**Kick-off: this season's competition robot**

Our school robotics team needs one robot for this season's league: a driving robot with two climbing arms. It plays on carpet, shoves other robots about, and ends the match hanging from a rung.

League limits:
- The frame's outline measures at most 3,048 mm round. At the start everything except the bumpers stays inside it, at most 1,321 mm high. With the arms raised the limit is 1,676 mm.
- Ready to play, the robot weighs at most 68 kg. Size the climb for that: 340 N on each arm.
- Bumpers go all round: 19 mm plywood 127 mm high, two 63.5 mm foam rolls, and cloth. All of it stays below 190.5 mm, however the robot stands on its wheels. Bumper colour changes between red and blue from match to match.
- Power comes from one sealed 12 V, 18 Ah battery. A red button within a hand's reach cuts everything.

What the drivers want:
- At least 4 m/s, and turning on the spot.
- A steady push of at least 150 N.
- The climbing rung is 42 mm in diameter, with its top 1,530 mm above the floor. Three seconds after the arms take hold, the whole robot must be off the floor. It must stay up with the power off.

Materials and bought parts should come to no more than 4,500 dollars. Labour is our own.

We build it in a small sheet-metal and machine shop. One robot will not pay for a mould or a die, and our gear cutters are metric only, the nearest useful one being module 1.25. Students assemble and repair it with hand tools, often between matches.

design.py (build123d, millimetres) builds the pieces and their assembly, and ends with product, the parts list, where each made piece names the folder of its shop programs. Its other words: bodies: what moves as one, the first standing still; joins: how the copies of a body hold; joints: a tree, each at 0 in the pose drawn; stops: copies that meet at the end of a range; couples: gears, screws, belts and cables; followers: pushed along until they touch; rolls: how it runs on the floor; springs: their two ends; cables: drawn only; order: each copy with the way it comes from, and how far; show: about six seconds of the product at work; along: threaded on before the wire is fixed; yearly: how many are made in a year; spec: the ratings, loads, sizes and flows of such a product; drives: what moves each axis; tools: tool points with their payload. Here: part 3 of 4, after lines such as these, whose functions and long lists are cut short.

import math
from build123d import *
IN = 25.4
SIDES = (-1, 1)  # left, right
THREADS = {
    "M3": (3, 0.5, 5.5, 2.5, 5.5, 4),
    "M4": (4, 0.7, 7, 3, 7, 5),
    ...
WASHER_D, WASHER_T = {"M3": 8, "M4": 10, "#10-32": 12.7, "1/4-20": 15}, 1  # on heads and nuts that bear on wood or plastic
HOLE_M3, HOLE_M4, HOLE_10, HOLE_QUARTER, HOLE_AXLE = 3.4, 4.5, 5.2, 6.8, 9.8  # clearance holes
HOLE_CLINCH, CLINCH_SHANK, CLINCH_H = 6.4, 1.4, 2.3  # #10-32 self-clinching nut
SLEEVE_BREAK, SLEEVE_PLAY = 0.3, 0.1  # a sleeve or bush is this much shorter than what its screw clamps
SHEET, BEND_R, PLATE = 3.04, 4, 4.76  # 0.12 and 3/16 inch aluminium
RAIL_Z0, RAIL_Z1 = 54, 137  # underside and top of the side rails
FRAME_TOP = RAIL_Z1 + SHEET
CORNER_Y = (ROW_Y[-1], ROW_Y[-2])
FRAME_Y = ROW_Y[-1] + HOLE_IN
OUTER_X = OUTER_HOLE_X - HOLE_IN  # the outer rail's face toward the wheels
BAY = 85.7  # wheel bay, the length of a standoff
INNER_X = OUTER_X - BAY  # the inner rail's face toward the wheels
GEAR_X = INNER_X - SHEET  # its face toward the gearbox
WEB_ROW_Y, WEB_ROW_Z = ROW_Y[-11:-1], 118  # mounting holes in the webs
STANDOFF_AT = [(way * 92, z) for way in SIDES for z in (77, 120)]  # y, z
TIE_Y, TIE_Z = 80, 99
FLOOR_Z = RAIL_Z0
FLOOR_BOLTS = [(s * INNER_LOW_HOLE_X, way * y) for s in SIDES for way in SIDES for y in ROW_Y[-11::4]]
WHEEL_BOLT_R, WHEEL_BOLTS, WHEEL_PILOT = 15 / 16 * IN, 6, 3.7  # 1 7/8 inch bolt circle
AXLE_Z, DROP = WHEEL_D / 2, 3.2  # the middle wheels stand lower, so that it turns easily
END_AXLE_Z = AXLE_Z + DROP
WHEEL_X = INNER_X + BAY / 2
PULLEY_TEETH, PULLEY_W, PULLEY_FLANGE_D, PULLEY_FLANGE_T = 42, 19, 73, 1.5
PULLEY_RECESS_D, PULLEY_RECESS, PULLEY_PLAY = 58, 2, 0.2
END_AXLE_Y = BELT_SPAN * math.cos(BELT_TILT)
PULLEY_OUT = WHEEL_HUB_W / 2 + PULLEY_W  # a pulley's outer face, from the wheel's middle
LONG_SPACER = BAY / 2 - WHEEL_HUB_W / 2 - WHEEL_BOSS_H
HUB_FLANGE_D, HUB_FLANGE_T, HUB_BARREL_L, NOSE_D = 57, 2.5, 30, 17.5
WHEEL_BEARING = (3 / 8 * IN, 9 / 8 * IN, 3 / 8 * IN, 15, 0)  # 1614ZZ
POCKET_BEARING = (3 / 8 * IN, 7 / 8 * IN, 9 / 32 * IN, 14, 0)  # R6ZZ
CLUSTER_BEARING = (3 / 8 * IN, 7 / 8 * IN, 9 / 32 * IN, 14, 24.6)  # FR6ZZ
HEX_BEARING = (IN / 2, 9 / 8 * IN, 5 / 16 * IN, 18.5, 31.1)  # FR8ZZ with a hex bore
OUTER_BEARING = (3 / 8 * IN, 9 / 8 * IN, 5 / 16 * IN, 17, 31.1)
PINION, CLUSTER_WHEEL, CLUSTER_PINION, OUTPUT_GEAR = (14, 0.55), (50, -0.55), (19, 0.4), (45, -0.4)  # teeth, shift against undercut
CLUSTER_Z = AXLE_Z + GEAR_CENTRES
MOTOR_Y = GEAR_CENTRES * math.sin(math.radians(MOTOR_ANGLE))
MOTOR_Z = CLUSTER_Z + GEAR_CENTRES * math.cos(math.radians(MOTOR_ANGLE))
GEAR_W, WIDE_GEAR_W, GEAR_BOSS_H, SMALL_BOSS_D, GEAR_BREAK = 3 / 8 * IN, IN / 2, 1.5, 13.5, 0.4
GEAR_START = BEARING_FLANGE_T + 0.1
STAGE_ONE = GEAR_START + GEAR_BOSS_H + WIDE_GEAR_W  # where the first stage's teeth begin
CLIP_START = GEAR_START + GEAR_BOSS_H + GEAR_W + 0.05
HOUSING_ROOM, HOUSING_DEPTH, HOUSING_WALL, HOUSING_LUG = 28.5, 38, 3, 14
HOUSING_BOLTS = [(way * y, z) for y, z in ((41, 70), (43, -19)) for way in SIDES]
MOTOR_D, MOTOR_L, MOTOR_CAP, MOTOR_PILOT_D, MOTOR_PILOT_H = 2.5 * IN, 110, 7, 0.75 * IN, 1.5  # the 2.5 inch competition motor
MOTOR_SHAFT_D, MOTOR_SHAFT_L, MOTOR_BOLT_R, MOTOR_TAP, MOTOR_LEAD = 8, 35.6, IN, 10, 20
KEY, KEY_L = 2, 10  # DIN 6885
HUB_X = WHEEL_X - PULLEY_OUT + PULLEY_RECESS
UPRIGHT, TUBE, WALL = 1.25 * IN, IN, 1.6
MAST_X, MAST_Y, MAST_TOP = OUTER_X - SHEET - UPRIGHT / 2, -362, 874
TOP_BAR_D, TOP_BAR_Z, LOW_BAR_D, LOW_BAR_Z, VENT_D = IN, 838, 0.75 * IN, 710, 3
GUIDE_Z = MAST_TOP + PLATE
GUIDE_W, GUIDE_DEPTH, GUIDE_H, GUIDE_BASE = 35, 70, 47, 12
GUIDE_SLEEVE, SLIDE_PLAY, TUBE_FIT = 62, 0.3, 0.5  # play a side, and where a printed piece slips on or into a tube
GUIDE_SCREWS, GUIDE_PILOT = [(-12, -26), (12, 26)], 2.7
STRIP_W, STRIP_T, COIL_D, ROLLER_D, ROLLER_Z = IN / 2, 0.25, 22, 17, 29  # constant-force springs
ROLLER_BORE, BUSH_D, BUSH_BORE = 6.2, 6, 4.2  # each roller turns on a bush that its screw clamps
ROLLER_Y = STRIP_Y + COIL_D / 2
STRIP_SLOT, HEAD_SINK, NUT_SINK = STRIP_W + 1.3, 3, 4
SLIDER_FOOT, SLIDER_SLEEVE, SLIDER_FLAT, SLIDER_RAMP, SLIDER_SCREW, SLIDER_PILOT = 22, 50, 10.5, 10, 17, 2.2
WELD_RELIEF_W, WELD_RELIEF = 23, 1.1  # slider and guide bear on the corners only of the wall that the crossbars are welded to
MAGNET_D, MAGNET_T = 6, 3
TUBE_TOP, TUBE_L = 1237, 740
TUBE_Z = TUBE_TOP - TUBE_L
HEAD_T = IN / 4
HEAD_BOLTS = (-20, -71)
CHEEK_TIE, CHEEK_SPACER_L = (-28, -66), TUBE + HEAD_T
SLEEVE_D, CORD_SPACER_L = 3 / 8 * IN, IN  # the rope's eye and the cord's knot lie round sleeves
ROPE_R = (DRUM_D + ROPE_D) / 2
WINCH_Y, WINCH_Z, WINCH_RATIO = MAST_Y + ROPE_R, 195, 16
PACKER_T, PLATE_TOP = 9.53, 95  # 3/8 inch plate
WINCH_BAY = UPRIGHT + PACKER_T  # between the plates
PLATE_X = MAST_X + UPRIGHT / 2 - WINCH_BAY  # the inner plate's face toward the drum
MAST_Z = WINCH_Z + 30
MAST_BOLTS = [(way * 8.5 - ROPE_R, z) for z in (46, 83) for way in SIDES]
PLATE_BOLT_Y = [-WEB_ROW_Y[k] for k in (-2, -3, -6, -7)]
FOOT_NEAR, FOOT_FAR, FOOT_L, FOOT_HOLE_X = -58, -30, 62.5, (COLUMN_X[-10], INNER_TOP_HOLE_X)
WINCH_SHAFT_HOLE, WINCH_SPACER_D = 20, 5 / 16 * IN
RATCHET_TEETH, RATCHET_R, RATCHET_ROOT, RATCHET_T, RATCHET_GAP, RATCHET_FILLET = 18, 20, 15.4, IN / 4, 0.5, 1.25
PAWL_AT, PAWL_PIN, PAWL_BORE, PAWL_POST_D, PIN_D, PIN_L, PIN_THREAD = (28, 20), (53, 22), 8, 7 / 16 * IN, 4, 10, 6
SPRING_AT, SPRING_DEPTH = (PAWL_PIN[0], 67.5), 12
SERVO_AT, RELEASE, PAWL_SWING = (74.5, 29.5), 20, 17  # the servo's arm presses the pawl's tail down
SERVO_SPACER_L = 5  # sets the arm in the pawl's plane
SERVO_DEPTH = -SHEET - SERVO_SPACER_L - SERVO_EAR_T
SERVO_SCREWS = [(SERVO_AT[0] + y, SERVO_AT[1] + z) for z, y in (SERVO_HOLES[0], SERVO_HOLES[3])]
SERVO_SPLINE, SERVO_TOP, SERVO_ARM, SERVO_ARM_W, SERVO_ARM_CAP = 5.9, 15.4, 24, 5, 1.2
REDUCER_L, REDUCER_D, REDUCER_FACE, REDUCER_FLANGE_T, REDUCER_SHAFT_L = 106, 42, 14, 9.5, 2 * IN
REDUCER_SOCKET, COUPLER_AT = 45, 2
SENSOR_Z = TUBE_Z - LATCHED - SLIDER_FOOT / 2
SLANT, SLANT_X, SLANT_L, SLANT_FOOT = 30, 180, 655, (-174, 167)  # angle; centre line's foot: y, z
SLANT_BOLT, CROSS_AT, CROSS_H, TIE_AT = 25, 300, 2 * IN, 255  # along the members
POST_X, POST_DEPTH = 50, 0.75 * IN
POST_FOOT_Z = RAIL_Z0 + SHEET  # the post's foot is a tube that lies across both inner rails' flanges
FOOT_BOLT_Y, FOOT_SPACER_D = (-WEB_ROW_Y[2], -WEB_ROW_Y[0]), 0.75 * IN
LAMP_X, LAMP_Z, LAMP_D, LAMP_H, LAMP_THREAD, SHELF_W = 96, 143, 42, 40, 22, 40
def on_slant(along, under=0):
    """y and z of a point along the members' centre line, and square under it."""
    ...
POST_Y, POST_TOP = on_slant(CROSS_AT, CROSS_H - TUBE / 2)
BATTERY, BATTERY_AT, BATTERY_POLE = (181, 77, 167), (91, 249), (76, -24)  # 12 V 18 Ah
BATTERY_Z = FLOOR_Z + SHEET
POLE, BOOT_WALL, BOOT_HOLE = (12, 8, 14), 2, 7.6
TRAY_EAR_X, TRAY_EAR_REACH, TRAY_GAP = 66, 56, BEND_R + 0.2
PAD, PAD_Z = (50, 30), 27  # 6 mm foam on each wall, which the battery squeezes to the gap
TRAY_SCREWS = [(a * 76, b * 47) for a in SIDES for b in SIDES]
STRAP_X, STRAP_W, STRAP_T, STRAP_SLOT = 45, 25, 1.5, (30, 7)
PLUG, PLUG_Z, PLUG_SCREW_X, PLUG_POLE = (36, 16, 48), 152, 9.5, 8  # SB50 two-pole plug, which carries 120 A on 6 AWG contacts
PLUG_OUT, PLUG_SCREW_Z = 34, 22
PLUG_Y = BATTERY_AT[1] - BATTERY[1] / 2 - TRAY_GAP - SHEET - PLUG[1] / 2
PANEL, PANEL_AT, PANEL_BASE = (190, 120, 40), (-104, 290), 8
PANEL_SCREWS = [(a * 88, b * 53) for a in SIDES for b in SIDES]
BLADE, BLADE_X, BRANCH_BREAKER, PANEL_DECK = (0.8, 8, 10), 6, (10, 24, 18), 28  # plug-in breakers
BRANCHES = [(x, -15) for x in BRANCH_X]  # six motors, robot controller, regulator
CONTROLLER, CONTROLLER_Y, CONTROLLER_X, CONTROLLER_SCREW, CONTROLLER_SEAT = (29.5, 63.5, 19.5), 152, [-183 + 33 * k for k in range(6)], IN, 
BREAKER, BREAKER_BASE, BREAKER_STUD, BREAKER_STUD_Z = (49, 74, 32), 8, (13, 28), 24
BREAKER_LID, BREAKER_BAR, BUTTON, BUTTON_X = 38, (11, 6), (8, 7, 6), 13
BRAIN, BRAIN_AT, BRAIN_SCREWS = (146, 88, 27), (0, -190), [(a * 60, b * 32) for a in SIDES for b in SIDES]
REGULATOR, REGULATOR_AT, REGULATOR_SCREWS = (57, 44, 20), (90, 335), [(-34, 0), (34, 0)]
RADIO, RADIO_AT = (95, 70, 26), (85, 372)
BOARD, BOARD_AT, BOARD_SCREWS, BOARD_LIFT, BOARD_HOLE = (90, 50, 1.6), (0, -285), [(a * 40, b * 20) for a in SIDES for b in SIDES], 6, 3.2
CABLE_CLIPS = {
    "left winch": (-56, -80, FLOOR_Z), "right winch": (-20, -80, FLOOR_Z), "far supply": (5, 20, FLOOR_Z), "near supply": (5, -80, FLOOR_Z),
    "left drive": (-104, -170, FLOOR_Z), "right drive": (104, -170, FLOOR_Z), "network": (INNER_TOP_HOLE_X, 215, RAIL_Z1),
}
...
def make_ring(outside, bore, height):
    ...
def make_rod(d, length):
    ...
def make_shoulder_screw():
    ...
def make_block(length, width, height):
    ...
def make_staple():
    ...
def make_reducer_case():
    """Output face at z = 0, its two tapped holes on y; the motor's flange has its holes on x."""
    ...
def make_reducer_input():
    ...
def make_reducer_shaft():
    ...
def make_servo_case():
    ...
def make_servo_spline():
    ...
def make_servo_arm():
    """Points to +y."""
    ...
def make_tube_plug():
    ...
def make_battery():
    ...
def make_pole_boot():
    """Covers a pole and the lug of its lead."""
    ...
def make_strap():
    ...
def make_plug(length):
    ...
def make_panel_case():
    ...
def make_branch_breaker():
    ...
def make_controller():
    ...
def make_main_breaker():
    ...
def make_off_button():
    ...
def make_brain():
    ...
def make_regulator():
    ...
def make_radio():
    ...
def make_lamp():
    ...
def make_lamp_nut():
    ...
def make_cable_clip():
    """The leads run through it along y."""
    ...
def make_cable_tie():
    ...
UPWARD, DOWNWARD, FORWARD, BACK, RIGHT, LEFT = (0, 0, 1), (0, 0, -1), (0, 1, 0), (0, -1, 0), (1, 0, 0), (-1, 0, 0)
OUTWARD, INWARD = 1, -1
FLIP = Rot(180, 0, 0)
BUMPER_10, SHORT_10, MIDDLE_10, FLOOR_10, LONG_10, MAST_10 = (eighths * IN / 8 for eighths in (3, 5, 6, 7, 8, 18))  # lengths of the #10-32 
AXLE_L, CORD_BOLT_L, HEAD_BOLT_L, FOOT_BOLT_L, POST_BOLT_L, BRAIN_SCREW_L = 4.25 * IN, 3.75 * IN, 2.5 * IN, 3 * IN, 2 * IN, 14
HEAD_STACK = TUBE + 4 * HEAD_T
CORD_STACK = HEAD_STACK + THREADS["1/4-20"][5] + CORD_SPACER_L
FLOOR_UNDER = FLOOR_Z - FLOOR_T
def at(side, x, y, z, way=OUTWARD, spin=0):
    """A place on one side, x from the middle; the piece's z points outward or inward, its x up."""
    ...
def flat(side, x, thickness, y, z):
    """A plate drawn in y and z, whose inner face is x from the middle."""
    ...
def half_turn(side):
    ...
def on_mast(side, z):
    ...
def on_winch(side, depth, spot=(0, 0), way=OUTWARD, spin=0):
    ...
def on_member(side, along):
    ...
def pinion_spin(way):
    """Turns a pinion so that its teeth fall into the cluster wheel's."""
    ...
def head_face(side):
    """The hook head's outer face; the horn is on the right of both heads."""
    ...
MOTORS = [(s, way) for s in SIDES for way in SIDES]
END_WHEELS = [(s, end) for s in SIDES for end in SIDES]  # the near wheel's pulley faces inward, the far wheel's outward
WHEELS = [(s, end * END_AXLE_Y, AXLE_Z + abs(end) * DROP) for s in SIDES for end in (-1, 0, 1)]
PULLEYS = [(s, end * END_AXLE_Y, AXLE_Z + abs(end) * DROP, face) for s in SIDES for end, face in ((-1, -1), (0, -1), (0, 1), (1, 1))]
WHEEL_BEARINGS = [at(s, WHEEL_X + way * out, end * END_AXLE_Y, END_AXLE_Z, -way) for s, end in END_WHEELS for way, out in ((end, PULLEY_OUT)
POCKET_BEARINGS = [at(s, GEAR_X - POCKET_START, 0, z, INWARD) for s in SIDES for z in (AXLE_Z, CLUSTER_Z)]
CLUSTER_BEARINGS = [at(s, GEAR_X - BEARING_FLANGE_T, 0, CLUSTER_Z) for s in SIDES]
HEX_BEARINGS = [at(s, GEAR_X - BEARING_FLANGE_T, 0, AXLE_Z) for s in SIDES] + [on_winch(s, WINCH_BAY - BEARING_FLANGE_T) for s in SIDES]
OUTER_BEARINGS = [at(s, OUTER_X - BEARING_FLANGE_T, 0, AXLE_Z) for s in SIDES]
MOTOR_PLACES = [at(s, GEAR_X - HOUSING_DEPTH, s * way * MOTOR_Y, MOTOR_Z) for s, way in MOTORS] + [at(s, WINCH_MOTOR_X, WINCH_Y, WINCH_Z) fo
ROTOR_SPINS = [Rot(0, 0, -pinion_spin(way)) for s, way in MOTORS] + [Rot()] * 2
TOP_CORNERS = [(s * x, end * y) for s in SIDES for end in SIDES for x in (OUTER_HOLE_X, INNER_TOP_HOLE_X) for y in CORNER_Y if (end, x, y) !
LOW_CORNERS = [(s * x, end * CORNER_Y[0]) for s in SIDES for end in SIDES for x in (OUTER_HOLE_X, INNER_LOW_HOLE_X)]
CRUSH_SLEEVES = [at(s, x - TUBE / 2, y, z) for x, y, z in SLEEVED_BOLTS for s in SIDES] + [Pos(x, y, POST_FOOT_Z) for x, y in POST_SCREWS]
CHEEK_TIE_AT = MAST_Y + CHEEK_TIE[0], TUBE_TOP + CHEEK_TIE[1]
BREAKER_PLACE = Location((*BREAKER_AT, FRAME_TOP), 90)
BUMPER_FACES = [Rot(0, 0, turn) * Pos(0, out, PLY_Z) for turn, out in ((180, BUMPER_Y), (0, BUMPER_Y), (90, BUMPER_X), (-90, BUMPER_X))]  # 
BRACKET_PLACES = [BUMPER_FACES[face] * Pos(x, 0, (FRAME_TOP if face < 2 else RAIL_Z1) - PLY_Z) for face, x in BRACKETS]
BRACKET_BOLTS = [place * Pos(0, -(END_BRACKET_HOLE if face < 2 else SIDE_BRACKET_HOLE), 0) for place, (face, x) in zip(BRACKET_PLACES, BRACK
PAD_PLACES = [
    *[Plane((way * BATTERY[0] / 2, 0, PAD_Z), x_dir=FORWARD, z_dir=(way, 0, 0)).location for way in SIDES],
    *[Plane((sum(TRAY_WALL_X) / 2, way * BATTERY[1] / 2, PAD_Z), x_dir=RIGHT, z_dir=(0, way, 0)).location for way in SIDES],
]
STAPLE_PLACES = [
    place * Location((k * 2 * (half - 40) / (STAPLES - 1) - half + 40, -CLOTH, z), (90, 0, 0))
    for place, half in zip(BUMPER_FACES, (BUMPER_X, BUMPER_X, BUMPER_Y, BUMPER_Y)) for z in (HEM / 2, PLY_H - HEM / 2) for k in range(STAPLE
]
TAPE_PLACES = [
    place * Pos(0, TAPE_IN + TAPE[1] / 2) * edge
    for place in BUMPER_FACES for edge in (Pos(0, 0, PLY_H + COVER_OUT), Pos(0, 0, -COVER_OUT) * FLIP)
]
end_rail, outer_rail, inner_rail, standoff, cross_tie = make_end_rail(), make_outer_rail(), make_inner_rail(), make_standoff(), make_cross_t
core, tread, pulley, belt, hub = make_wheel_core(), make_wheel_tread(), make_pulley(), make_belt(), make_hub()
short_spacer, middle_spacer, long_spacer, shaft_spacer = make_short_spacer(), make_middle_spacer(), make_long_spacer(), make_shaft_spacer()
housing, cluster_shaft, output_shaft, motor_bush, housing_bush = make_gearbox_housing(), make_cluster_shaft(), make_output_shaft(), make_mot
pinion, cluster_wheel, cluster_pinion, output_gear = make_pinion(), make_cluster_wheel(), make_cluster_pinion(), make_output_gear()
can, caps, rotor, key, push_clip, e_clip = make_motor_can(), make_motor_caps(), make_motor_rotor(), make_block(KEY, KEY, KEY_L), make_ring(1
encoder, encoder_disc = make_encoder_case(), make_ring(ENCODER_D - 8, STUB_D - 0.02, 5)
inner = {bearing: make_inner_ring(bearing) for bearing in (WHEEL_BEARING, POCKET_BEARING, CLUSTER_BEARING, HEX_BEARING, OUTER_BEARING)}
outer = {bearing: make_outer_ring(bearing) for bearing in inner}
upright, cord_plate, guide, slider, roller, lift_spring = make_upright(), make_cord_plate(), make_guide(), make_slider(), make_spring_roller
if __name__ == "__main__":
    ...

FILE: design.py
    tube, crush_sleeve, hook, horn, cheek = make_sliding_tube(), make_crush_sleeve(), make_hook(), make_horn(), make_cheek()
    winch_plate, drum, ratchet, pawl, pawl_post, pawl_spring, winch_spacer = make_outer_winch_plate(), make_drum(), make_ratchet(), make_pawl(), make_pawl_post(), make_pawl_spring(), make_winch_spacer()
    packer, reducer, reducer_shaft, coupler = make_winch_packer(), make_reducer_case(), make_reducer_shaft(), make_reducer_input()
    servo, servo_spline, servo_arm, servo_spacer = make_servo_case(), make_servo_spline(), make_servo_arm(), make_ring(6, 3.2, SERVO_SPACER_L)
    pin, magnet, sensor, cheek_spacer = make_shoulder_screw(), make_rod(MAGNET_D, MAGNET_T), make_block(18, 16, 6), make_ring(WINCH_SPACER_D, HOLE_10, CHEEK_SPACER_L)
    cord_spacer, roller_bush, mast_sleeve = make_ring(SLEEVE_D, HOLE_QUARTER, CORD_SPACER_L), make_ring(BUSH_D, BUSH_BORE, STRIP_SLOT), make_mast_sleeve()
    member, foot_plate, foot_spacer, tube_plug, cable_tie = make_slanted_member(), make_foot_plate(), make_foot_spacer(), make_tube_plug(), make_cable_tie()
    controller, branch_breaker, board_spacer = make_controller(), make_branch_breaker(), make_ring(6, BOARD_HOLE, BOARD_LIFT)
    end_board, side_board, end_roll, side_roll, end_cover, side_cover = make_end_board(), make_side_board(), make_end_roll(), make_side_roll(), make_end_cover(), make_side_cover()
    side_flap, slot_patch, tape, bracket, staple, clinch_nut = make_side_flap(), make_slot_patch(), make_block(*TAPE), make_bumper_bracket(), make_staple(), make_clinch_nut()
    boot, pad, cable_clip = make_pole_boot(), make_block(*PAD, TRAY_GAP), make_cable_clip()
    screw_10 = {length: make_socket_screw("#10-32", length) for length in (SHORT_10, MIDDLE_10, LONG_10, MAST_10)}
    washer_10 = {length: make_socket_screw("#10-32", length, True) for length in (BUMPER_10, FLOOR_10, LONG_10, MAST_10)}
    screw_quarter = {length: make_socket_screw("1/4-20", length) for length in (5 / 8 * IN, IN, FOOT_BOLT_L)}
    screw_m3 = {length: make_socket_screw("M3", length) for length in (6, 12, 20, 25)}
    screw_m4, brain_screw = make_socket_screw("M4", 35), make_socket_screw("M3", BRAIN_SCREW_L, True)
    head_bolt, cord_bolt, post_bolt = (make_socket_screw("1/4-20", length, True) for length in (HEAD_BOLT_L, CORD_BOLT_L, POST_BOLT_L))
    nut, flange_nut = {size: make_lock_nut(size) for size in THREADS}, {size: make_lock_nut(size, True) for size in WASHER_D}
    axle_bolt, corner_wood_screw = make_hex_bolt("3/8-16", AXLE_L), make_wood_screw(4, 40)
    pulley_screw, bracket_screw, guide_screw, strip_screw = make_tapping_screw(4.8, 32), make_tapping_screw(4.2, 16), make_tapping_screw(3.5, 16), make_tapping_screw(2.9, 6.5)
    foot_y, foot_z = on_slant(SLANT_BOLT)

    assembly = Compound(children=[
        *[half_turn(-end) * Pos(0, -FRAME_Y, RAIL_Z0 - SHEET) * end_rail for end in SIDES],  # End rail
        *[half_turn(s) * Pos(OUTER_X, 0, RAIL_Z0) * outer_rail for s in SIDES],  # Outer rail
        *[half_turn(s) * Pos(INNER_X, 0, RAIL_Z0) * inner_rail for s in SIDES],  # Inner rail
        *[Pos(x, y, FRAME_TOP) * screw_10[SHORT_10] for x, y in TOP_CORNERS],  # Top corner screw
        *[Pos(x, y, RAIL_Z1 - SHEET) * FLIP * nut["#10-32"] for x, y in TOP_CORNERS],  # Top corner nut
        *[Pos(x, y, RAIL_Z0 - SHEET) * FLIP * screw_10[SHORT_10] for x, y in LOW_CORNERS],  # Low corner screw
        *[Pos(x, y, RAIL_Z0 + SHEET) * nut["#10-32"] for x, y in LOW_CORNERS],  # Low corner nut
        *[at(s, INNER_X, y, z, spin=30) * standoff for s in SIDES for y, z in STANDOFF_AT],  # Standoff
        *[at(s, GEAR_X, y, z, INWARD) * screw_quarter[5 / 8 * IN] for s in SIDES for y, z in STANDOFF_AT],  # Inner standoff screw
        *[at(s, OUTER_X + SHEET, y, z) * screw_quarter[5 / 8 * IN] for s in SIDES for y, z in STANDOFF_AT],  # Outer standoff screw
        *[at(1, -GEAR_X, way * TIE_Y, TIE_Z, spin=30) * cross_tie for way in SIDES],  # Cross tie
        *[at(s, INNER_X, way * TIE_Y, TIE_Z) * screw_quarter[5 / 8 * IN] for s in SIDES for way in SIDES],  # Tie screw
        Pos(0, 0, FLOOR_UNDER) * make_floor_panel(),  # Floor panel-1
        *[Pos(x, y, FLOOR_UNDER) * FLIP * washer_10[FLOOR_10] for x, y in FLOOR_BOLTS],  # Floor screw
        *[Pos(x, y, RAIL_Z0 + SHEET) * nut["#10-32"] for x, y in FLOOR_BOLTS],  # Floor nut

        *[at(s, WHEEL_X, y, z) * core for s, y, z in WHEELS],  # Wheel core
        *[at(s, WHEEL_X, y, z) * tread for s, y, z in WHEELS],  # Wheel tread
        *[at(s, WHEEL_X + face * PULLEY_OUT, y, z, -face) * pulley for s, y, z, face in PULLEYS],  # Pulley
        *[at(s, WHEEL_X + face * (PULLEY_OUT - PULLEY_RECESS + HUB_FLANGE_T * (y == 0 and face < 0)), y, z, face) * place * pulley_screw for s, y, z, face in PULLEYS for place in PolarLocations(WHEEL_BOLT_R, WHEEL_BOLTS)],  # Pulley screw
        *[Plane((s * (WHEEL_X + end * (PULLEY_OUT - PULLEY_W / 2)), 0, AXLE_Z), x_dir=(0, end * END_AXLE_Y, DROP), z_dir=(end, 0, 0)).location * belt for s, end in END_WHEELS],  # Belt
        *[at(s, HUB_X, 0, AXLE_Z) * hub for s in SIDES],  # Hub
        *[at(s, HUB_X + HUB_BARREL_L, 0, AXLE_Z) * shaft_spacer for s in SIDES],  # Shaft spacer
        *[place * outer[WHEEL_BEARING] for place in WHEEL_BEARINGS],  # Wheel bearing outer
        *[place * inner[WHEEL_BEARING] for place in WHEEL_BEARINGS],  # Wheel bearing inner
        *[at(s, WHEEL_X + end * PULLEY_OUT, end * END_AXLE_Y, END_AXLE_Z, end) * short_spacer for s, end in END_WHEELS],  # Short spacer
        *[at(s, WHEEL_X + end * (PULLEY_OUT - WHEEL_BEARING[2]), end * END_AXLE_Y, END_AXLE_Z, -end) * middle_spacer for s, end in END_WHEELS],  # Middle spacer
        *[at(s, WHEEL_X - end * (BAY / 2 - LONG_SPACER), end * END_AXLE_Y, END_AXLE_Z, -end) * long_spacer for s, end in END_WHEELS],  # Long spacer
        *[at(s, GEAR_X, end * END_AXLE_Y, END_AXLE_Z, INWARD) * axle_bolt for s, end in END_WHEELS],  # Axle bolt
        *[at(s, OUTER_X + SHEET, end * END_AXLE_Y, END_AXLE_Z) * nut["3/8-16"] for s, end in END_WHEELS],  # Axle nut

        *[at(s, GEAR_X, 0, AXLE_Z, INWARD, -90) * housing for s in SIDES],  # Gearbox housing
        *[at(s, GEAR_X - HOUSING_LUG, y, AXLE_Z + z) * housing_bush for s in SIDES for y, z in HOUSING_BOLTS],  # Housing bush
        *[at(s, GEAR_X - HOUSING_ROOM, y, AXLE_Z + z, INWARD) * motor_bush for s in SIDES for y, z in MOTOR_BOLTS],  # Motor bush
        *[at(s, INNER_X, y, AXLE_Z + z) * washer_10[LONG_10] for s in SIDES for y, z in HOUSING_BOLTS],  # Gearbox screw
        *[at(s, GEAR_X - HOUSING_LUG, y, AXLE_Z + z, INWARD) * nut["#10-32"] for s in SIDES for y, z in HOUSING_BOLTS],  # Gearbox nut
        *[at(s, GEAR_X, 0, AXLE_Z, INWARD) * output_shaft for s in SIDES],  # Output shaft
        *[at(s, GEAR_X - GEAR_START - GEAR_BOSS_H - GEAR_W, 0, AXLE_Z) * output_gear for s in SIDES],  # Output gear
        *[at(s, GEAR_X - CLIP_START - 0.05, 0, AXLE_Z, INWARD) * e_clip for s in SIDES],  # Shaft clip
        *[at(s, GEAR_X, 0, CLUSTER_Z, INWARD) * cluster_shaft for s in SIDES],  # Cluster shaft
        *[at(s, GEAR_X - STAGE_ONE, 0, CLUSTER_Z) * cluster_pinion for s in SIDES],  # Cluster pinion
        *[at(s, GEAR_X - STAGE_ONE, 0, CLUSTER_Z, INWARD) * cluster_wheel for s in SIDES],  # Cluster wheel
        *[at(s, GEAR_X - STAGE_ONE, s * way * MOTOR_Y, MOTOR_Z, INWARD, pinion_spin(way)) * pinion for s, way in MOTORS],  # Pinion
        *[place * spin * Pos(MOTOR_SHAFT_D / 2 - 0.05, 0, HOUSING_DEPTH - STAGE_ONE - 0.6 - KEY_L) * key for place, spin in zip(MOTOR_PLACES, ROTOR_SPINS)],  # Key
        *[place * Pos(0, 0, HOUSING_DEPTH - STAGE_ONE) * push_clip for place in MOTOR_PLACES[:4]],  # Push clip
        *[place * can for place in MOTOR_PLACES],  # Motor can
        *[place * caps for place in MOTOR_PLACES],  # Motor caps
        *[place * spin * rotor for place, spin in zip(MOTOR_PLACES, ROTOR_SPINS)],  # Motor rotor
        *[place * Pos(way * MOTOR_BOLT_R, 0, REDUCER_FLANGE_T) * screw_10[SHORT_10] for place in MOTOR_PLACES for way in SIDES],  # Motor screw
        *[place * outer[POCKET_BEARING] for place in POCKET_BEARINGS],  # Pocket bearing outer
        *[place * inner[POCKET_BEARING] for place in POCKET_BEARINGS],  # Pocket bearing inner
        *[place * outer[CLUSTER_BEARING] for place in CLUSTER_BEARINGS],  # Cluster bearing outer
        *[place * inner[CLUSTER_BEARING] for place in CLUSTER_BEARINGS],  # Cluster bearing inner
        *[place * outer[HEX_BEARING] for place in HEX_BEARINGS],  # Hex bearing outer
        *[place * inner[HEX_BEARING] for place in HEX_BEARINGS],  # Hex bearing inner
        *[place * outer[OUTER_BEARING] for place in OUTER_BEARINGS],  # End bearing outer
        *[place * inner[OUTER_BEARING] for place in OUTER_BEARINGS],  # End bearing inner
        *[at(s, GEAR_X - HOUSING_DEPTH, 0, AXLE_Z, INWARD) * encoder for s in SIDES],  # Encoder case
        *[at(s, GEAR_X - HOUSING_DEPTH - 2, 0, AXLE_Z, INWARD) * encoder_disc for s in SIDES],  # Encoder disc

        *[on_mast(s, MAST_Z) * upright for s in SIDES],  # Upright
        at(1, 0, MAST_Y, TOP_BAR_Z, spin=180) * make_top_crossbar(),  # Top crossbar-1
        at(1, 0, MAST_Y, LOW_BAR_Z, spin=180) * make_low_crossbar(),  # Low crossbar-1
        *[on_mast(s, MAST_TOP) * cord_plate for s in SIDES],  # Cord plate
        *[on_mast(s, GUIDE_Z) * guide for s in SIDES],  # Guide
        *[on_mast(s, MAST_TOP) * Pos(x, y) * FLIP * guide_screw for s in SIDES for x, y in GUIDE_SCREWS],  # Guide screw
        *[at(s, MAST_X - STRIP_SLOT / 2 + 0.3, MAST_Y + way * ROLLER_Y, GUIDE_Z + ROLLER_Z) * roller for s, way in MOTORS],  # Spring roller
        *[at(s, MAST_X - STRIP_SLOT / 2, MAST_Y + way * ROLLER_Y, GUIDE_Z + ROLLER_Z) * roller_bush for s, way in MOTORS],  # Roller bush
        *[at(s, MAST_X + GUIDE_W / 2 - HEAD_SINK, MAST_Y + way * ROLLER_Y, GUIDE_Z + ROLLER_Z) * screw_m4 for s, way in MOTORS],  # Roller screw
        *[at(s, MAST_X - GUIDE_W / 2 + NUT_SINK, MAST_Y + way * ROLLER_Y, GUIDE_Z + ROLLER_Z, INWARD, 30) * nut["M4"] for s, way in MOTORS],  # Roller nut
        *[Pos(s * MAST_X, MAST_Y + way * ROLLER_Y, GUIDE_Z + ROLLER_Z) * half_turn(way) * lift_spring for s, way in MOTORS],  # Lift spring
        *[Location((s * MAST_X, MAST_Y + way * (SLIDER_FLAT + STRIP_T), TUBE_Z - SLIDER_SCREW), (-90 * way, 0, 0)) * strip_screw for s, way in MOTORS],  # Strip screw
        *[on_mast(s, TUBE_Z) * tube for s in SIDES],  # Sliding tube
        *[on_mast(s, TUBE_Z) * slider for s in SIDES],  # Slider
        *[at(s, MAST_X - UPRIGHT / 2 + WALL + SLIDE_PLAY + WELD_RELIEF, MAST_Y, TUBE_Z - SLIDER_FOOT / 2) * magnet for s in SIDES],  # Magnet
        *[at(s, MAST_X - UPRIGHT / 2, MAST_Y, SENSOR_Z, INWARD) * sensor for s in SIDES],  # Bottom switch
        *[place * Pos(0, 0, SLEEVE_PLAY / 2) * crush_sleeve for place in CRUSH_SLEEVES],  # Crush sleeve
        *[flat(s, MAST_X + TUBE / 2, HEAD_T, MAST_Y, TUBE_TOP) * hook for s in SIDES],  # Hook
        *[flat(s, x, HEAD_T, MAST_Y, TUBE_TOP) * cheek for s in SIDES for x in (MAST_X - TUBE / 2 - HEAD_T, MAST_X + TUBE / 2 + HEAD_T)],  # Cheek
        *[flat(s, head_face(s) - (HEAD_T if s > 0 else HEAD_STACK), HEAD_T, MAST_Y, TUBE_TOP) * horn for s in SIDES],  # Horn
        *[at(s, head_face(s), MAST_Y, TUBE_TOP + HEAD_BOLTS[0]) * cord_bolt for s in SIDES],  # Cord bolt
        *[at(s, head_face(s), MAST_Y, TUBE_TOP + HEAD_BOLTS[1]) * head_bolt for s in SIDES],  # Head bolt
        *[at(s, head_face(s) - HEAD_STACK, MAST_Y, TUBE_TOP + z, INWARD) * flange_nut["1/4-20"] for s in SIDES for z in HEAD_BOLTS],  # Head nut
        *[at(s, head_face(s) - CORD_STACK + CORD_SPACER_L, MAST_Y, TUBE_TOP + HEAD_BOLTS[0], INWARD) * cord_spacer for s in SIDES],  # Cord spacer
        *[at(s, head_face(s) - CORD_STACK, MAST_Y, TUBE_TOP + HEAD_BOLTS[0], INWARD) * nut["1/4-20"] for s in SIDES],  # Cord nut
        *[at(s, MAST_X - TUBE / 2, *CHEEK_TIE_AT) * cheek_spacer for s in SIDES],  # Cheek spacer
        *[at(s, MAST_X + TUBE / 2 + 2 * HEAD_T, *CHEEK_TIE_AT) * washer_10[MAST_10] for s in SIDES],  # Cheek screw
        *[at(s, MAST_X - TUBE / 2 - HEAD_T, *CHEEK_TIE_AT, INWARD) * flange_nut["#10-32"] for s in SIDES],  # Cheek nut

        *[flat(s, PLATE_X + WINCH_BAY, SHEET, WINCH_Y, WINCH_Z) * winch_plate for s in SIDES],  # Outer winch plate
        Pos(-PLATE_X, WINCH_Y, WINCH_Z) * make_left_winch_plate(),  # Left winch plate-1
        Pos(PLATE_X, WINCH_Y, WINCH_Z) * make_right_winch_plate(),  # Right winch plate-1
        *[flat(s, PLATE_X, PACKER_T, WINCH_Y, WINCH_Z) * packer for s in SIDES],  # Winch packer
        *[on_winch(s, 0, spot) * mast_sleeve for s in SIDES for spot in MAST_BOLTS],  # Mast sleeve

        *[on_winch(s, WINCH_BAY + SHEET, spot) * washer_10[MAST_10] for s in SIDES for spot in (*MAST_BOLTS, PAWL_AT)],  # Mast screw
        *[on_winch(s, -SHEET, spot, INWARD) * nut["#10-32"] for s in SIDES for spot in (*MAST_BOLTS, PAWL_AT)],  # Mast nut
        *[at(s, OUTER_X + SHEET, y, WEB_ROW_Z) * screw_10[SHORT_10] for s in SIDES for y in PLATE_BOLT_Y],  # Gusset screw
        *[at(s, OUTER_X - SHEET, y, WEB_ROW_Z, INWARD) * nut["#10-32"] for s in SIDES for y in PLATE_BOLT_Y],  # Gusset nut
        *[Pos(s * x, -CORNER_Y[0], FRAME_TOP + SHEET) * screw_10[MIDDLE_10] for s in SIDES for x in FOOT_HOLE_X],  # Mast foot screw
        *[Pos(s * x, -CORNER_Y[0], z) * FLIP * nut["#10-32"] for s in SIDES for x, z in zip(FOOT_HOLE_X, (RAIL_Z1, RAIL_Z1 - SHEET))],  # Mast foot nut
        *[on_winch(s, -SHEET, spin=90 + 90 * s) * reducer for s in SIDES],  # Reducer case
        *[place * Pos(0, 0, COUPLER_AT) * coupler for place in MOTOR_PLACES[4:]],  # Reducer input
        *[on_winch(s, -SHEET) * reducer_shaft for s in SIDES],  # Reducer shaft
        *[on_winch(s, 0, spot) * winch_spacer for s in SIDES for spot in WINCH_BOLTS],  # Winch spacer
        *[on_winch(s, WINCH_BAY + SHEET, spot) * screw_10[MAST_10] for s in SIDES for spot in WINCH_BOLTS],  # Reducer screw
        *[on_winch(s, RATCHET_GAP + RATCHET_T) * drum for s in SIDES],  # Drum
        *[flat(s, PLATE_X + RATCHET_GAP, RATCHET_T, WINCH_Y, WINCH_Z) * ratchet for s in SIDES],  # Ratchet
        *[flat(s, PLATE_X + RATCHET_GAP, RATCHET_T, WINCH_Y, WINCH_Z) * pawl for s in SIDES],  # Pawl
        *[on_winch(s, 0, PAWL_AT) * pawl_post for s in SIDES],  # Pawl post
        *[on_winch(s, RATCHET_GAP + RATCHET_T, PAWL_PIN) * pin for s in SIDES],  # Pawl pin
        *[Pos(s * (PLATE_X + SPRING_DEPTH), WINCH_Y + PAWL_PIN[0], WINCH_Z + PAWL_PIN[1] + PIN_D / 2) * pawl_spring for s in SIDES],  # Pawl spring
        *[on_winch(s, RATCHET_GAP + RATCHET_T + PIN_L, SPRING_AT) * screw_m3[25] for s in SIDES],  # Spring anchor
        *[on_winch(s, -SHEET, SPRING_AT, INWARD) * nut["M3"] for s in SIDES],  # Anchor nut
        *[on_winch(s, SERVO_DEPTH, SERVO_AT) * servo for s in SIDES],  # Servo case
        *[on_winch(s, SERVO_DEPTH, SERVO_AT) * servo_spline for s in SIDES],  # Servo spline
        *[on_winch(s, SERVO_DEPTH, SERVO_AT, spin=90 - 90 * s) * servo_arm for s in SIDES],  # Servo arm
        *[on_winch(s, SERVO_DEPTH + SERVO_TOP + SERVO_ARM_CAP, SERVO_AT) * screw_m3[6] for s in SIDES],  # Arm screw
        *[on_winch(s, -SHEET, spot, INWARD) * servo_spacer for s in SIDES for spot in SERVO_SCREWS],  # Servo spacer
        *[on_winch(s, SERVO_DEPTH, spot, INWARD) * screw_m3[12] for s in SIDES for spot in SERVO_SCREWS],  # Servo screw

        *[on_member(s, 0) * member for s in SIDES],  # Slanted member
        *[on_member(s, 0) * tube_plug for s in SIDES],  # Tube plug
        *[on_member(s, TIE_AT) * Rot(0, 0, 180) * cable_tie for s in SIDES],  # Cable tie
        at(1, 0, *on_slant(CROSS_AT, (CROSS_H - TUBE) / 2), spin=180 + SLANT) * make_crosspiece(),  # Crosspiece-1
        Pos(POST_X, POST_Y, POST_FOOT_Z + TUBE) * make_post(),  # Post-1
        Pos(0, POST_Y, POST_FOOT_Z + TUBE / 2) * make_post_foot(),  # Post foot-1
        Pos(LAMP_X, POST_Y, LAMP_Z - PLATE) * make_lamp_shelf(),  # Lamp shelf-1
        *[Pos(x, y, FLOOR_UNDER) * FLIP * post_bolt for x, y in POST_SCREWS],  # Post screw
        *[Pos(x, y, POST_FOOT_Z + TUBE) * flange_nut["1/4-20"] for x, y in POST_SCREWS],  # Post nut
        *[flat(s, GEAR_X - SHEET, SHEET, foot_y, foot_z) * foot_plate for s in SIDES],  # Foot plate
        *[at(s, GEAR_X - SHEET, y, WEB_ROW_Z, INWARD) * screw_10[SHORT_10] for s in SIDES for y in FOOT_BOLT_Y],  # Foot plate screw
        *[at(s, INNER_X, y, WEB_ROW_Z) * nut["#10-32"] for s in SIDES for y in FOOT_BOLT_Y],  # Foot plate nut
        *[at(s, SLANT_X + TUBE / 2, foot_y, foot_z) * foot_spacer for s in SIDES],  # Foot spacer
        *[at(s, GEAR_X, foot_y, foot_z) * screw_quarter[FOOT_BOLT_L] for s in SIDES],  # Member bolt
        *[at(s, SLANT_X - TUBE / 2, foot_y, foot_z, INWARD) * flange_nut["1/4-20"] for s in SIDES],  # Member nut

        Pos(*BATTERY_AT, FLOOR_Z) * make_battery_tray(),  # Battery tray-1
        *[Pos(x, y, FLOOR_UNDER) * FLIP * washer_10[FLOOR_10] for x, y in spots(BATTERY_AT, TRAY_SCREWS)],  # Tray screw
        *[Pos(x, y, BATTERY_Z) * nut["#10-32"] for x, y in spots(BATTERY_AT, TRAY_SCREWS)],  # Tray nut
        *[Pos(*BATTERY_AT, FLOOR_Z) * place * pad for place in PAD_PLACES],  # Battery pad
        Pos(*BATTERY_AT, BATTERY_Z) * make_battery(),  # Battery-1
        *[Pos(BATTERY_AT[0] + way * BATTERY_POLE[0], BATTERY_AT[1] + BATTERY_POLE[1], BATTERY_Z + BATTERY[2] - POLE[2]) * boot for way in SIDES],  # Pole boot
        Pos(BATTERY_AT[0] + STRAP_X, BATTERY_AT[1]) * make_strap(),  # Battery strap-1
        Pos(BATTERY_AT[0], PLUG_Y, PLUG_Z) * make_plug(PLUG[2]),  # Robot plug-1
        Pos(BATTERY_AT[0], PLUG_Y, PLUG_Z + PLUG[2]) * make_plug(PLUG_OUT),  # Battery plug-1
        *[Location((BATTERY_AT[0] + way * PLUG_SCREW_X, PLUG_Y - PLUG[1] / 2, PLUG_Z + PLUG_SCREW_Z), (90, 0, 0)) * screw_m3[20] for way in SIDES],  # Plug screw
        BREAKER_PLACE * make_main_breaker(),  # Main breaker-1
        BREAKER_PLACE * Pos(BUTTON_X, 0, BREAKER[2]) * make_off_button(),  # Off button-1
        *[Pos(x, y, FRAME_TOP + BREAKER_BASE) * screw_quarter[IN] for x, y in BREAKER_SCREWS],  # Breaker screw
        *[Pos(x, y, RAIL_Z1) * FLIP * nut["1/4-20"] for x, y in BREAKER_SCREWS],  # Breaker nut
        Pos(*PANEL_AT, FLOOR_Z) * make_panel_case(),  # Power panel-1
        *[Pos(x, y, FLOOR_Z + PANEL_DECK) * branch_breaker for x, y in spots(PANEL_AT, BRANCHES[:6])],  # Motor breaker
        *[Pos(x, y, FLOOR_Z + PANEL_DECK) * branch_breaker for x, y in spots(PANEL_AT, BRANCHES[6:])],  # Control breaker
        *[Pos(x, y, FLOOR_Z + PANEL_BASE) * screw_10[LONG_10] for x, y in spots(PANEL_AT, PANEL_SCREWS)],  # Panel screw
        *[Pos(x, y, FLOOR_UNDER) * FLIP * flange_nut["#10-32"] for x, y in spots(PANEL_AT, PANEL_SCREWS)],  # Panel nut
        *[Pos(x, CONTROLLER_Y, FLOOR_Z) * controller for x in CONTROLLER_X],  # Motor controller
        *[Pos(x, y, FLOOR_Z + CONTROLLER_SEAT) * screw_m4 for x, y in CONTROLLER_SCREWS],  # Controller screw
        *[Pos(x, y, FLOOR_UNDER) * FLIP * flange_nut["M4"] for x, y in CONTROLLER_SCREWS],  # Controller nut
        Pos(*BRAIN_AT, FLOOR_Z) * make_brain(),  # Robot controller-1
        *[Pos(x, y, FLOOR_UNDER) * FLIP * brain_screw for x, y in spots(BRAIN_AT, BRAIN_SCREWS)],  # Robot controller screw
        Pos(*REGULATOR_AT, FLOOR_Z) * make_regulator(),  # Regulator-1
        *[Pos(x, y, FLOOR_Z + 4) * screw_m3[20] for x, y in spots(REGULATOR_AT, REGULATOR_SCREWS)],  # Regulator screw
        *[Pos(x, y, FLOOR_UNDER) * FLIP * flange_nut["M3"] for x, y in spots(REGULATOR_AT, REGULATOR_SCREWS)],  # Regulator nut
        Pos(*RADIO_AT, FRAME_TOP) * make_radio(),  # Radio-1
        Pos(LAMP_X, POST_Y, LAMP_Z) * make_lamp(),  # Signal lamp-1
        Pos(LAMP_X, POST_Y, LAMP_Z - PLATE) * FLIP * make_lamp_nut(),  # Lamp nut-1
        Pos(*BOARD_AT, FLOOR_Z + BOARD_LIFT) * make_sensor_board(),  # Sensor board-1
        *[Pos(x, y, FLOOR_Z) * board_spacer for x, y in spots(BOARD_AT, BOARD_SCREWS)],  # Board spacer
        *[Pos(x, y, FLOOR_Z + BOARD_LIFT + BOARD[2]) * screw_m3[25] for x, y in spots(BOARD_AT, BOARD_SCREWS)],  # Board screw
        *[Pos(x, y, FLOOR_UNDER) * FLIP * flange_nut["M3"] for x, y in spots(BOARD_AT, BOARD_SCREWS)],  # Board nut
        *[Pos(*place) * cable_clip for place in CABLE_CLIPS.values()],  # Cable clip

        *[place * end_board for place in BUMPER_FACES[:2]],  # End board
        *[place * side_board for place in BUMPER_FACES[2:]],  # Side board
        *[place * Location((way * (BUMPER_X + PLY_T / 2), PLY_T, z), (-90, 0, 0)) * corner_wood_screw for place in BUMPER_FACES[:2] for way in SIDES for z in CORNER_SCREW_Z],  # Board corner screw
        *[place * Pos(0, PLY_T + ROLL_D / 2, PLY_H / 2 + way * ROLL_D / 2) * end_roll for place in BUMPER_FACES[:2] for way in SIDES],  # End roll
        *[place * Pos(0, PLY_T + ROLL_D / 2, PLY_H / 2 + way * ROLL_D / 2) * side_roll for place in BUMPER_FACES[2:] for way in SIDES],  # Side roll
        *[place * end_cover for place in BUMPER_FACES[:2]],  # End cover
        *[place * side_cover for place in BUMPER_FACES[2:]],  # Side cover
        BUMPER_FACES[0] * make_near_flap(),  # Near flap-1
        *[BUMPER_FACES[0] * Pos(x, FLAP_EYE_Y, PLY_H + FLAP_OUT - CLOTH / 2) * slot_patch for x in FLAP_EYE_X],  # Slot patch
        BUMPER_FACES[1] * make_flap(),  # Flap-1
        *[place * side_flap for place in BUMPER_FACES[2:]],  # Side flap
        *[place * tape for place in TAPE_PLACES],  # Hook tape
        *[place * Pos(0, 0, TAPE[2]) * tape for place in TAPE_PLACES],  # Loop tape
        *[place * staple for place in STAPLE_PLACES],  # Staple
        *[place * bracket for place in BRACKET_PLACES],  # Bumper bracket
        *[place * Location((x, -BRACKET_T, z), (90, 0, 0)) * bracket_screw for place in BRACKET_PLACES for x, z in BRACKET_SCREWS],  # Bracket screw
        *[place * Pos(0, 0, BRACKET_T) * washer_10[BUMPER_10] for place in BRACKET_BOLTS],  # Bumper screw
        *[place * Pos(0, 0, -SHEET) * FLIP * clinch_nut for place in BRACKET_BOLTS],  # Clinch nut
    ])

# ---------------------------------------------------------------- product


def made(folder, material, finish, **more):
    return {"folder": folder, "material": material, "finish": finish, **more}


def bought(name, material, finish, grams, **more):
    return {"bought": name, "material": material, "finish": finish, "grams": grams, **more}


def thread(size, male, start, end):
    return {"male": male, "d": THREADS[size][0], "pitch": THREADS[size][1], "from": start, "to": end}


def inch_screw(size, length, kind="socket head cap screw"):
    return {"bought": f"{kind} {size} x {length / IN:g} in", "material": "steel", "finish": "zinc steel", "threads": [thread(size, True, [0, 0, 0], [0, 0, -length])]}


def lock_nut(size, kind="nylon-insert lock nut"):
    return {"bought": f"{kind} {size}", "material": "steel", "finish": "zinc steel", "threads": [thread(size, False, [0, 0, 0], [0, 0, THREADS[size][5]])]}


def bearing_rings(name, title, grams):
    return {f"{name} outer": bought(title, "steel", "steel", 0.7 * grams), f"{name} inner": bought(title, "steel", "steel", 0.3 * grams)}


def named(names, entry):
    return dict.fromkeys(names.split(", "), entry)


SHEET_METAL, BAR, GEAR_STEEL = "aluminium 5052-H32", "aluminium 6061-T6", "alloy steel 42CrMo4"
MOTOR = "brushed DC motor 2.5 in, 12 V, 337 W, 5310 rpm, 2.42 N m at stall"
REDUCER = "planetary gearbox 16:1 with encoder, 1/2 in hex shaft"
SERVO = "hobby servo standard 55 g, metal gears, 6 V, 1 N m"
POWER_PANEL = "power distribution panel 12 V, 16 branches for plug-in breakers"
MAIN_BREAKER = "main circuit breaker switch 120 A with off button"
WHEEL, ENCODER, PLUG_PAIR = "traction wheel 6 in, 80A tread", "optical shaft encoder 5 V, 360 lines, 1/4 in bore", "two-pole battery connector SB50, mated pair"
LAMP = "signal lamp 22 mm, amber LED, 12 V, with nut"
WASHER_HEAD, FLANGE_NUT = "socket head cap screw with captive washer", "nylon-insert flange lock nut"
RED_CLOTH, BLUE_CLOTH = "#d0101e fabric", "#23244a fabric"

PIECES = {
    "End rail": made("end_rail", SHEET_METAL, "aluminium"),
    "Outer rail": made("outer_rail", SHEET_METAL, "aluminium"),
    "Inner rail": made("inner_rail", SHEET_METAL, "aluminium"),
    "Standoff": made("standoff", BAR, "aluminium"),
    "Cross tie": made("cross_tie", BAR, "aluminium"),
    "Floor panel": made("floor_panel", "plywood", "plywood"),
    "Pulley": made("pulley", "PA12", "black plastic"),
    "Hub": made("hub", BAR, "aluminium"),
    "Shaft spacer": made("shaft_spacer", "acetal (POM)", "white plastic"),
    "Short spacer": made("short_spacer", "acetal (POM)", "white plastic"),
    "Middle spacer": made("middle_spacer", "acetal (POM)", "white plastic"),
    "Long spacer": made("long_spacer", "acetal (POM)", "white plastic"),
    "Gearbox housing": made("gearbox_housing", "PA12", "black plastic"),
    "Output shaft": made("output_shaft", "steel C45", "steel"),
    "Cluster shaft": made("cluster_shaft", "steel C45", "steel"),
    "Output gear": made("output_gear", GEAR_STEEL, "steel"),
    "Cluster pinion": made("cluster_pinion", GEAR_STEEL, "steel"),
    "Cluster wheel": made("cluster_wheel", GEAR_STEEL, "steel"),
    "Pinion": made("pinion", GEAR_STEEL, "steel"),
    "Upright": made("upright", BAR, "aluminium"),
    "Top crossbar": made("top_crossbar", BAR, "aluminium"),
    "Low crossbar": made("low_crossbar", BAR, "aluminium"),
    "Cord plate": made("cord_plate", BAR, "aluminium"),
    "Guide": made("guide", "PA12", "white plastic"),
    "Slider": made("slider", "PA12", "white plastic"),
    "Spring roller": made("spring_roller", "acetal (POM)", "white plastic"),
    "Sliding tube": made("sliding_tube", BAR, "aluminium"),
    "Crush sleeve": made("crush_sleeve", BAR, "aluminium"),
    "Mast sleeve": made("mast_sleeve", BAR, "aluminium"),
    "Hook": made("hook", BAR, "aluminium"),
    "Horn": made("horn", BAR, "aluminium"),
    "Cheek": made("cheek", "PC", "clear"),
    "Outer winch plate": made("outer_winch_plate", SHEET_METAL, "aluminium"),
    "Left winch plate": made("left_winch_plate", SHEET_METAL, "aluminium"),
    "Right winch plate": made("right_winch_plate", SHEET_METAL, "aluminium"),
    "Winch spacer": made("winch_spacer", BAR, "aluminium"),
    "Drum": made("drum", BAR, "aluminium"),
    "Ratchet": made("ratchet", GEAR_STEEL, "steel"),
    "Pawl": made("pawl", GEAR_STEEL, "steel"),
    "Pawl post": made("pawl_post", "brass C360", "brass"),
    "Pawl spring": made("pawl_spring", "spring steel", "steel"),
    "Slanted member": made("slanted_member", BAR, "aluminium"),
    "Crosspiece": made("crosspiece", BAR, "aluminium"),
    "Post": made("post", BAR, "aluminium"),
    "Post foot": made("post_foot", BAR, "aluminium"),
    "Lamp shelf": made("lamp_shelf", BAR, "aluminium"),
    "Foot plate": made("foot_plate", SHEET_METAL, "aluminium"),
    "Foot spacer": made("foot_spacer", BAR, "aluminium"),
    "Battery tray": made("battery_tray", SHEET_METAL, "aluminium"),
    "Sensor board": made("sensor_board", "FR4", "green plastic"),
    "End board": made("end_board", "plywood", "plywood"),
    "Side board": made("side_board", "plywood", "plywood"),
    "End roll": made("end_roll", "foam", "blue foam"),
    "Side roll": made("side_roll", "foam", "blue foam"),
    "End cover": made("end_cover", "fabric", BLUE_CLOTH),
    "Side cover": made("side_cover", "fabric", BLUE_CLOTH),
    "Flap": made("flap", "fabric", RED_CLOTH),
    "Bumper bracket": made("bumper_bracket", "galvanised steel DX51D", "zinc steel"),
    "Near flap": made("near_flap", "fabric", RED_CLOTH),
    "Slot patch": made("slot_patch", "fabric", RED_CLOTH),
    "Side flap": made("side_flap", "fabric", RED_CLOTH),
    "Winch packer": made("winch_packer", BAR, "aluminium"),
    "Motor bush": made("motor_bush", BAR, "aluminium"),
    "Housing bush": made("housing_bush", BAR, "aluminium"),

    "Wheel core": bought(WHEEL, "PC", "black plastic", 150),
    "Wheel tread": bought(WHEEL, "TPU", "white rubber", 75),
    "Belt": bought("timing belt round-tooth 5 mm, 15 wide, endless, 800 long, 160 teeth", "rubber", "black rubber", 41, flexible=True),
    **bearing_rings("Wheel bearing", "ball bearing 1614ZZ, 3/8 x 1 1/8 x 3/8 in", 30),
    **bearing_rings("Pocket bearing", "ball bearing R6ZZ, 3/8 x 7/8 x 9/32 in", 11),
    **bearing_rings("Cluster bearing", "flanged ball bearing FR6ZZ, 3/8 x 7/8 x 9/32 in", 12),
    **bearing_rings("Hex bearing", "flanged ball bearing FR8ZZ, 1/2 hex x 1 1/8 x 5/16 in", 22),
    **bearing_rings("End bearing", "flanged ball bearing, 3/8 x 1 1/8 x 5/16 in", 27),
    "Motor can": bought(MOTOR, "steel", "black paint", 1095),
    "Motor caps": bought(MOTOR, "aluminium", "aluminium", 120, threads=[thread("#10-32", False, [way * MOTOR_BOLT_R, 0, 0], [way * MOTOR_BOLT_R, 0, -MOTOR_CAP]) for way in SIDES]),
    "Motor rotor": bought(MOTOR, "steel", "steel", 55),
    "Key": bought("parallel key 2 x 2 x 10", "steel", "steel", 0.3),
    "Push clip": bought("push-on retaining clip 8 mm", "spring steel", "blackened steel", 0.4),
    "Shaft clip": {"bought": "DIN6799 10"},
    "Encoder case": bought(ENCODER, "PC", "black plastic", 5),
    "Encoder disc": bought(ENCODER, "acetal (POM)", "black plastic", 1),
    "Reducer case": bought(REDUCER, "aluminium", "aluminium", 520, threads=[thread("#10-32", False, [0, way * MOTOR_BOLT_R, 0], [0, way * MOTOR_BOLT_R, -REDUCER_FACE]) for way in SIDES]),
    "Reducer shaft": bought(REDUCER, "steel", "steel", 170),
    "Reducer input": bought(REDUCER, "steel", "steel", 45),
    "Servo case": bought(SERVO, "PA6-GF30", "black plastic", 52),
    "Servo spline": bought(SERVO, "steel", "steel", 1.7, threads=[thread("M3", False, [0, 0, SERVO_TOP], [0, 0, SERVO_TOP - 6])]),
    "Servo arm": bought("servo arm, 25-tooth spline, 24 long", "aluminium", "aluminium", 1.3),
    "Lift spring": bought("constant-force spring 15.6 N, 12.7 wide, 760 long", "stainless spring steel 301", "stainless steel", 20, flexible=True),
    "Pawl pin": bought("socket shoulder screw 4 x 10, M3", "steel", "blackened steel", 2.1, threads=[thread("M3", True, [0, 0, 0], [0, 0, -PIN_THREAD])]),
    "Magnet": {"bought": "MAGNET 6x3"},
    "Bottom switch": bought("magnetic limit switch 5 V, self-adhesive", "ABS", "black plastic", 4),
    "Tube plug": bought("tube plug 1 in square", "LDPE", "black plastic", 5),
    "Cable tie": bought("cable tie 4.8 x 200", "PA6", "grey plastic", 1, flexible=True),
    "Battery": bought("sealed lead-acid battery 12 V 18 Ah", "ABS", "grey plastic", 5800),
    "Battery pad": bought("self-adhesive neoprene sponge pad 50 x 30 x 6", "rubber", "black rubber", 2),
    "Pole boot": bought("battery terminal boot for 6 AWG lead", "rubber", "black rubber", 3),
    "Cable clip": bought("self-adhesive cable clip 20 x 20", "PA6", "black plastic", 1),
    "Battery strap": bought("hook-and-loop strap 25 x 600", "fabric", "black fabric", 15, flexible=True),
    "Robot plug": bought(PLUG_PAIR, "PC", "#a01418 plastic", 35),
    "Battery plug": bought(PLUG_PAIR, "PC", "#a01418 plastic", 35),
    "Main breaker": bought(MAIN_BREAKER, "bakelite", "black plastic", 115),
    "Off button": bought(MAIN_BREAKER, "PA6", "red plastic", 1),
    "Power panel": bought(POWER_PANEL, "PC", "dark grey plastic", 590),
    "Motor breaker": bought("plug-in blade circuit breaker 12 V 40 A", "PBT-GF30", "black plastic", 10),
    "Control breaker": bought("plug-in blade circuit breaker 12 V 10 A", "PBT-GF30", "black plastic", 10),
    "Motor controller": bought("brushed motor controller 12 V 60 A, CAN bus", "PC", "black plastic", 60),
    "Robot controller": bought("robot controller 12 V 45 W, with 6 V servo and 5 V sensor outputs", "PC", "grey plastic", 330, threads=[thread("M3", False, [x, y, 0], [x, y, 6]) for x, y in BRAIN_SCREWS]),
    "Regulator": bought("voltage regulator module 12 V 2 A", "PC", "dark grey plastic", 50),
    "Radio": bought("wireless access point 12 V 1 A", "ABS", "white plastic", 140),
    "Signal lamp": bought(LAMP, "PC", "#e8741a plastic", 55, threads=[{"male": True, "d": LAMP_THREAD, "pitch": 1.5, "from": [0, 0, 0], "to": [0, 0, -22]}]),
    "Lamp nut": bought(LAMP, "PA6", "black plastic", 3, threads=[{"male": False, "d": LAMP_THREAD, "pitch": 1.5, "from": [0, 0, 0], "to": [0, 0, 6]}]),
    "Cord spacer": bought("nylon spacer 1/4 x 3/8 x 1 in", "PA6", "black plastic", 1),
    "Servo spacer": bought("aluminium round spacer M3 x 5, plain, outside 6", "aluminium", "aluminium", 0.3),
    "Cheek spacer": bought("aluminium spacer #10 x 5/16 x 1 1/4 in", "aluminium", "aluminium", 2.4),
    **named("Hook tape, Loop tape", bought("sew-on hook-and-loop tape 16 x 600, pair", "fabric", "black fabric", 3, flexible=True)),
    "Roller bush": bought("brass spacer 4.2 x 6 x 14", "brass C360", "brass", 1.7),
    "Board spacer": bought("nylon spacer 3.2 x 6 x 6", "PA6", "white plastic", 0.2),
    "Staple": bought("staple 140/10, crown 10.6 x leg 10, flat wire", "zinc steel", "zinc steel", 0.2),

    # Machine screws have lock nuts, or, in tapped holes and clinch nuts, a nylon locking patch that is not drawn
    **named("Top corner screw, Low corner screw, Motor screw, Gusset screw, Foot plate screw", inch_screw("#10-32", SHORT_10)),
    **named("Floor screw, Tray screw", inch_screw("#10-32", FLOOR_10, WASHER_HEAD)),
    "Bumper screw": inch_screw("#10-32", BUMPER_10, WASHER_HEAD),
    "Mast foot screw": inch_screw("#10-32", MIDDLE_10),
    "Panel screw": inch_screw("#10-32", LONG_10),
    "Gearbox screw": inch_screw("#10-32", LONG_10, WASHER_HEAD),
    **named("Mast screw, Cheek screw", inch_screw("#10-32", MAST_10, WASHER_HEAD)),
    "Reducer screw": inch_screw("#10-32", MAST_10),
    **named("Top corner nut, Low corner nut, Floor nut, Gearbox nut, Mast nut, Gusset nut, Mast foot nut, Foot plate nut, Tray nut", lock_nut("#10-32")),
    **named("Panel nut, Cheek nut", lock_nut("#10-32", FLANGE_NUT)),
    "Clinch nut": bought("self-clinching nut #10-32", "steel", "zinc steel", 0.8, threads=[thread("#10-32", False, [0, 0, CLINCH_H], [0, 0, -CLINCH_SHANK])]),
    **named("Inner standoff screw, Outer standoff screw, Tie screw", inch_screw("1/4-20", 5 / 8 * IN)),
    "Breaker screw": inch_screw("1/4-20", IN),
    "Head bolt": inch_screw("1/4-20", HEAD_BOLT_L, WASHER_HEAD),
    "Member bolt": inch_screw("1/4-20", FOOT_BOLT_L),
    "Cord bolt": inch_screw("1/4-20", CORD_BOLT_L, f"fully threaded {WASHER_HEAD}"),  # its first nut runs down to the plates
    "Post screw": inch_screw("1/4-20", POST_BOLT_L, WASHER_HEAD),
    **named("Cord nut, Breaker nut", lock_nut("1/4-20")),
    **named("Head nut, Member nut, Post nut", lock_nut("1/4-20", FLANGE_NUT)),
    "Axle bolt": inch_screw("3/8-16", AXLE_L, "hex head bolt"),
    "Axle nut": lock_nut("3/8-16"),
    "Pulley screw": {"bought": "TAPPING 4.8x32"},
    "Bracket screw": {"bought": "TAPPING 4.2x16"},
    "Guide screw": {"bought": "TAPPING 3.5x16"},
    "Strip screw": {"bought": "TAPPING 2.9x6.5"},
    "Board corner screw": {"bought": "WOOD 4x40"},
    **named("Roller screw, Controller screw", {"bought": "ISO4762 M4x35"}),
    "Roller nut": {"bought": "ISO10511 M4"},
    "Controller nut": lock_nut("M4", FLANGE_NUT),
    **named("Spring anchor, Board screw", {"bought": "ISO4762 M3x25"}),
    **named("Plug screw, Regulator screw", {"bought": "ISO4762 M3x20"}),
    "Robot controller screw": {"bought": f"{WASHER_HEAD} M3 x {BRAIN_SCREW_L}", "material": "steel", "finish": "zinc steel", "threads": [thread("M3", True, [0, 0, 0], [0, 0, -BRAIN_SCREW_L])]},
    "Servo screw": {"bought": "ISO4762 M3x12"},
    "Arm screw": {"bought": "ISO4762 M3x6"},
    "Anchor nut": {"bought": "ISO10511 M3"},
    **named("Regulator nut, Board nut", lock_nut("M3", FLANGE_NUT)),
}


def copies(name, first, last=None):
    return [f"{name}-{n}" for n in range(first, (last or first) + 1)]


def share(name, n, count):
    """The nth lot of so many copies."""
    return copies(name, (n - 1) * count + 1, n * count)


def each(names, n):
    return [f"{name}-{n}" for name in names.split(", ")]


def rings(name, n):
    return [f"{name} outer-{n}", f"{name} inner-{n}"]


def pulley_set(n):
    return [f"Pulley-{n}", *share("Pulley screw", n, WHEEL_BOLTS)]


def hinge(name, y, z, x, axis=RIGHT, **more):
    return {"name": name, "type": "hinge", "on": "chassis", "moves": name, "at": [x, y, z], "axis": axis, **more}


# Each motor gives 0.69 N m on its 40 A branch and 2.42 N m at stall, and runs free at 5310 rpm.
# The winches' controllers hold them to 40 A, or 620 N in the rope; stalled without that limit they pull 2.2 kN.
MOTOR_RATED, MOTOR_STALL, MOTOR_SPEED = 0.69, 2.42, 5310 * 6
SPUR_EFFICIENCY, PLANETARY_EFFICIENCY = 0.9, 0.8
FIRST_STAGE, SECOND_STAGE = CLUSTER_WHEEL[0] / PINION[0], OUTPUT_GEAR[0] / CLUSTER_PINION[0]
DRIVE_RATIO = FIRST_STAGE * SECOND_STAGE
WHEEL_GAIN, ROPE_GAIN = 2 * DRIVE_RATIO * SPUR_EFFICIENCY, WINCH_RATIO * PLANETARY_EFFICIENCY * 1000 / ROPE_R  # from one motor's torque
HOOK_LOAD = 340  # newtons on each hook: half of a 68 kg robot
COVERS, FLAPS = [*copies("End cover", 1, 2), *copies("Side cover", 1, 2)], ["Near flap-1", "Flap-1", *copies("Side flap", 1, 2)]

bodies, joints, joins, couples, followers, stops, springs, drives, tools, wheels = {"chassis": []}, [], [], [], [], [], [], [], [], []
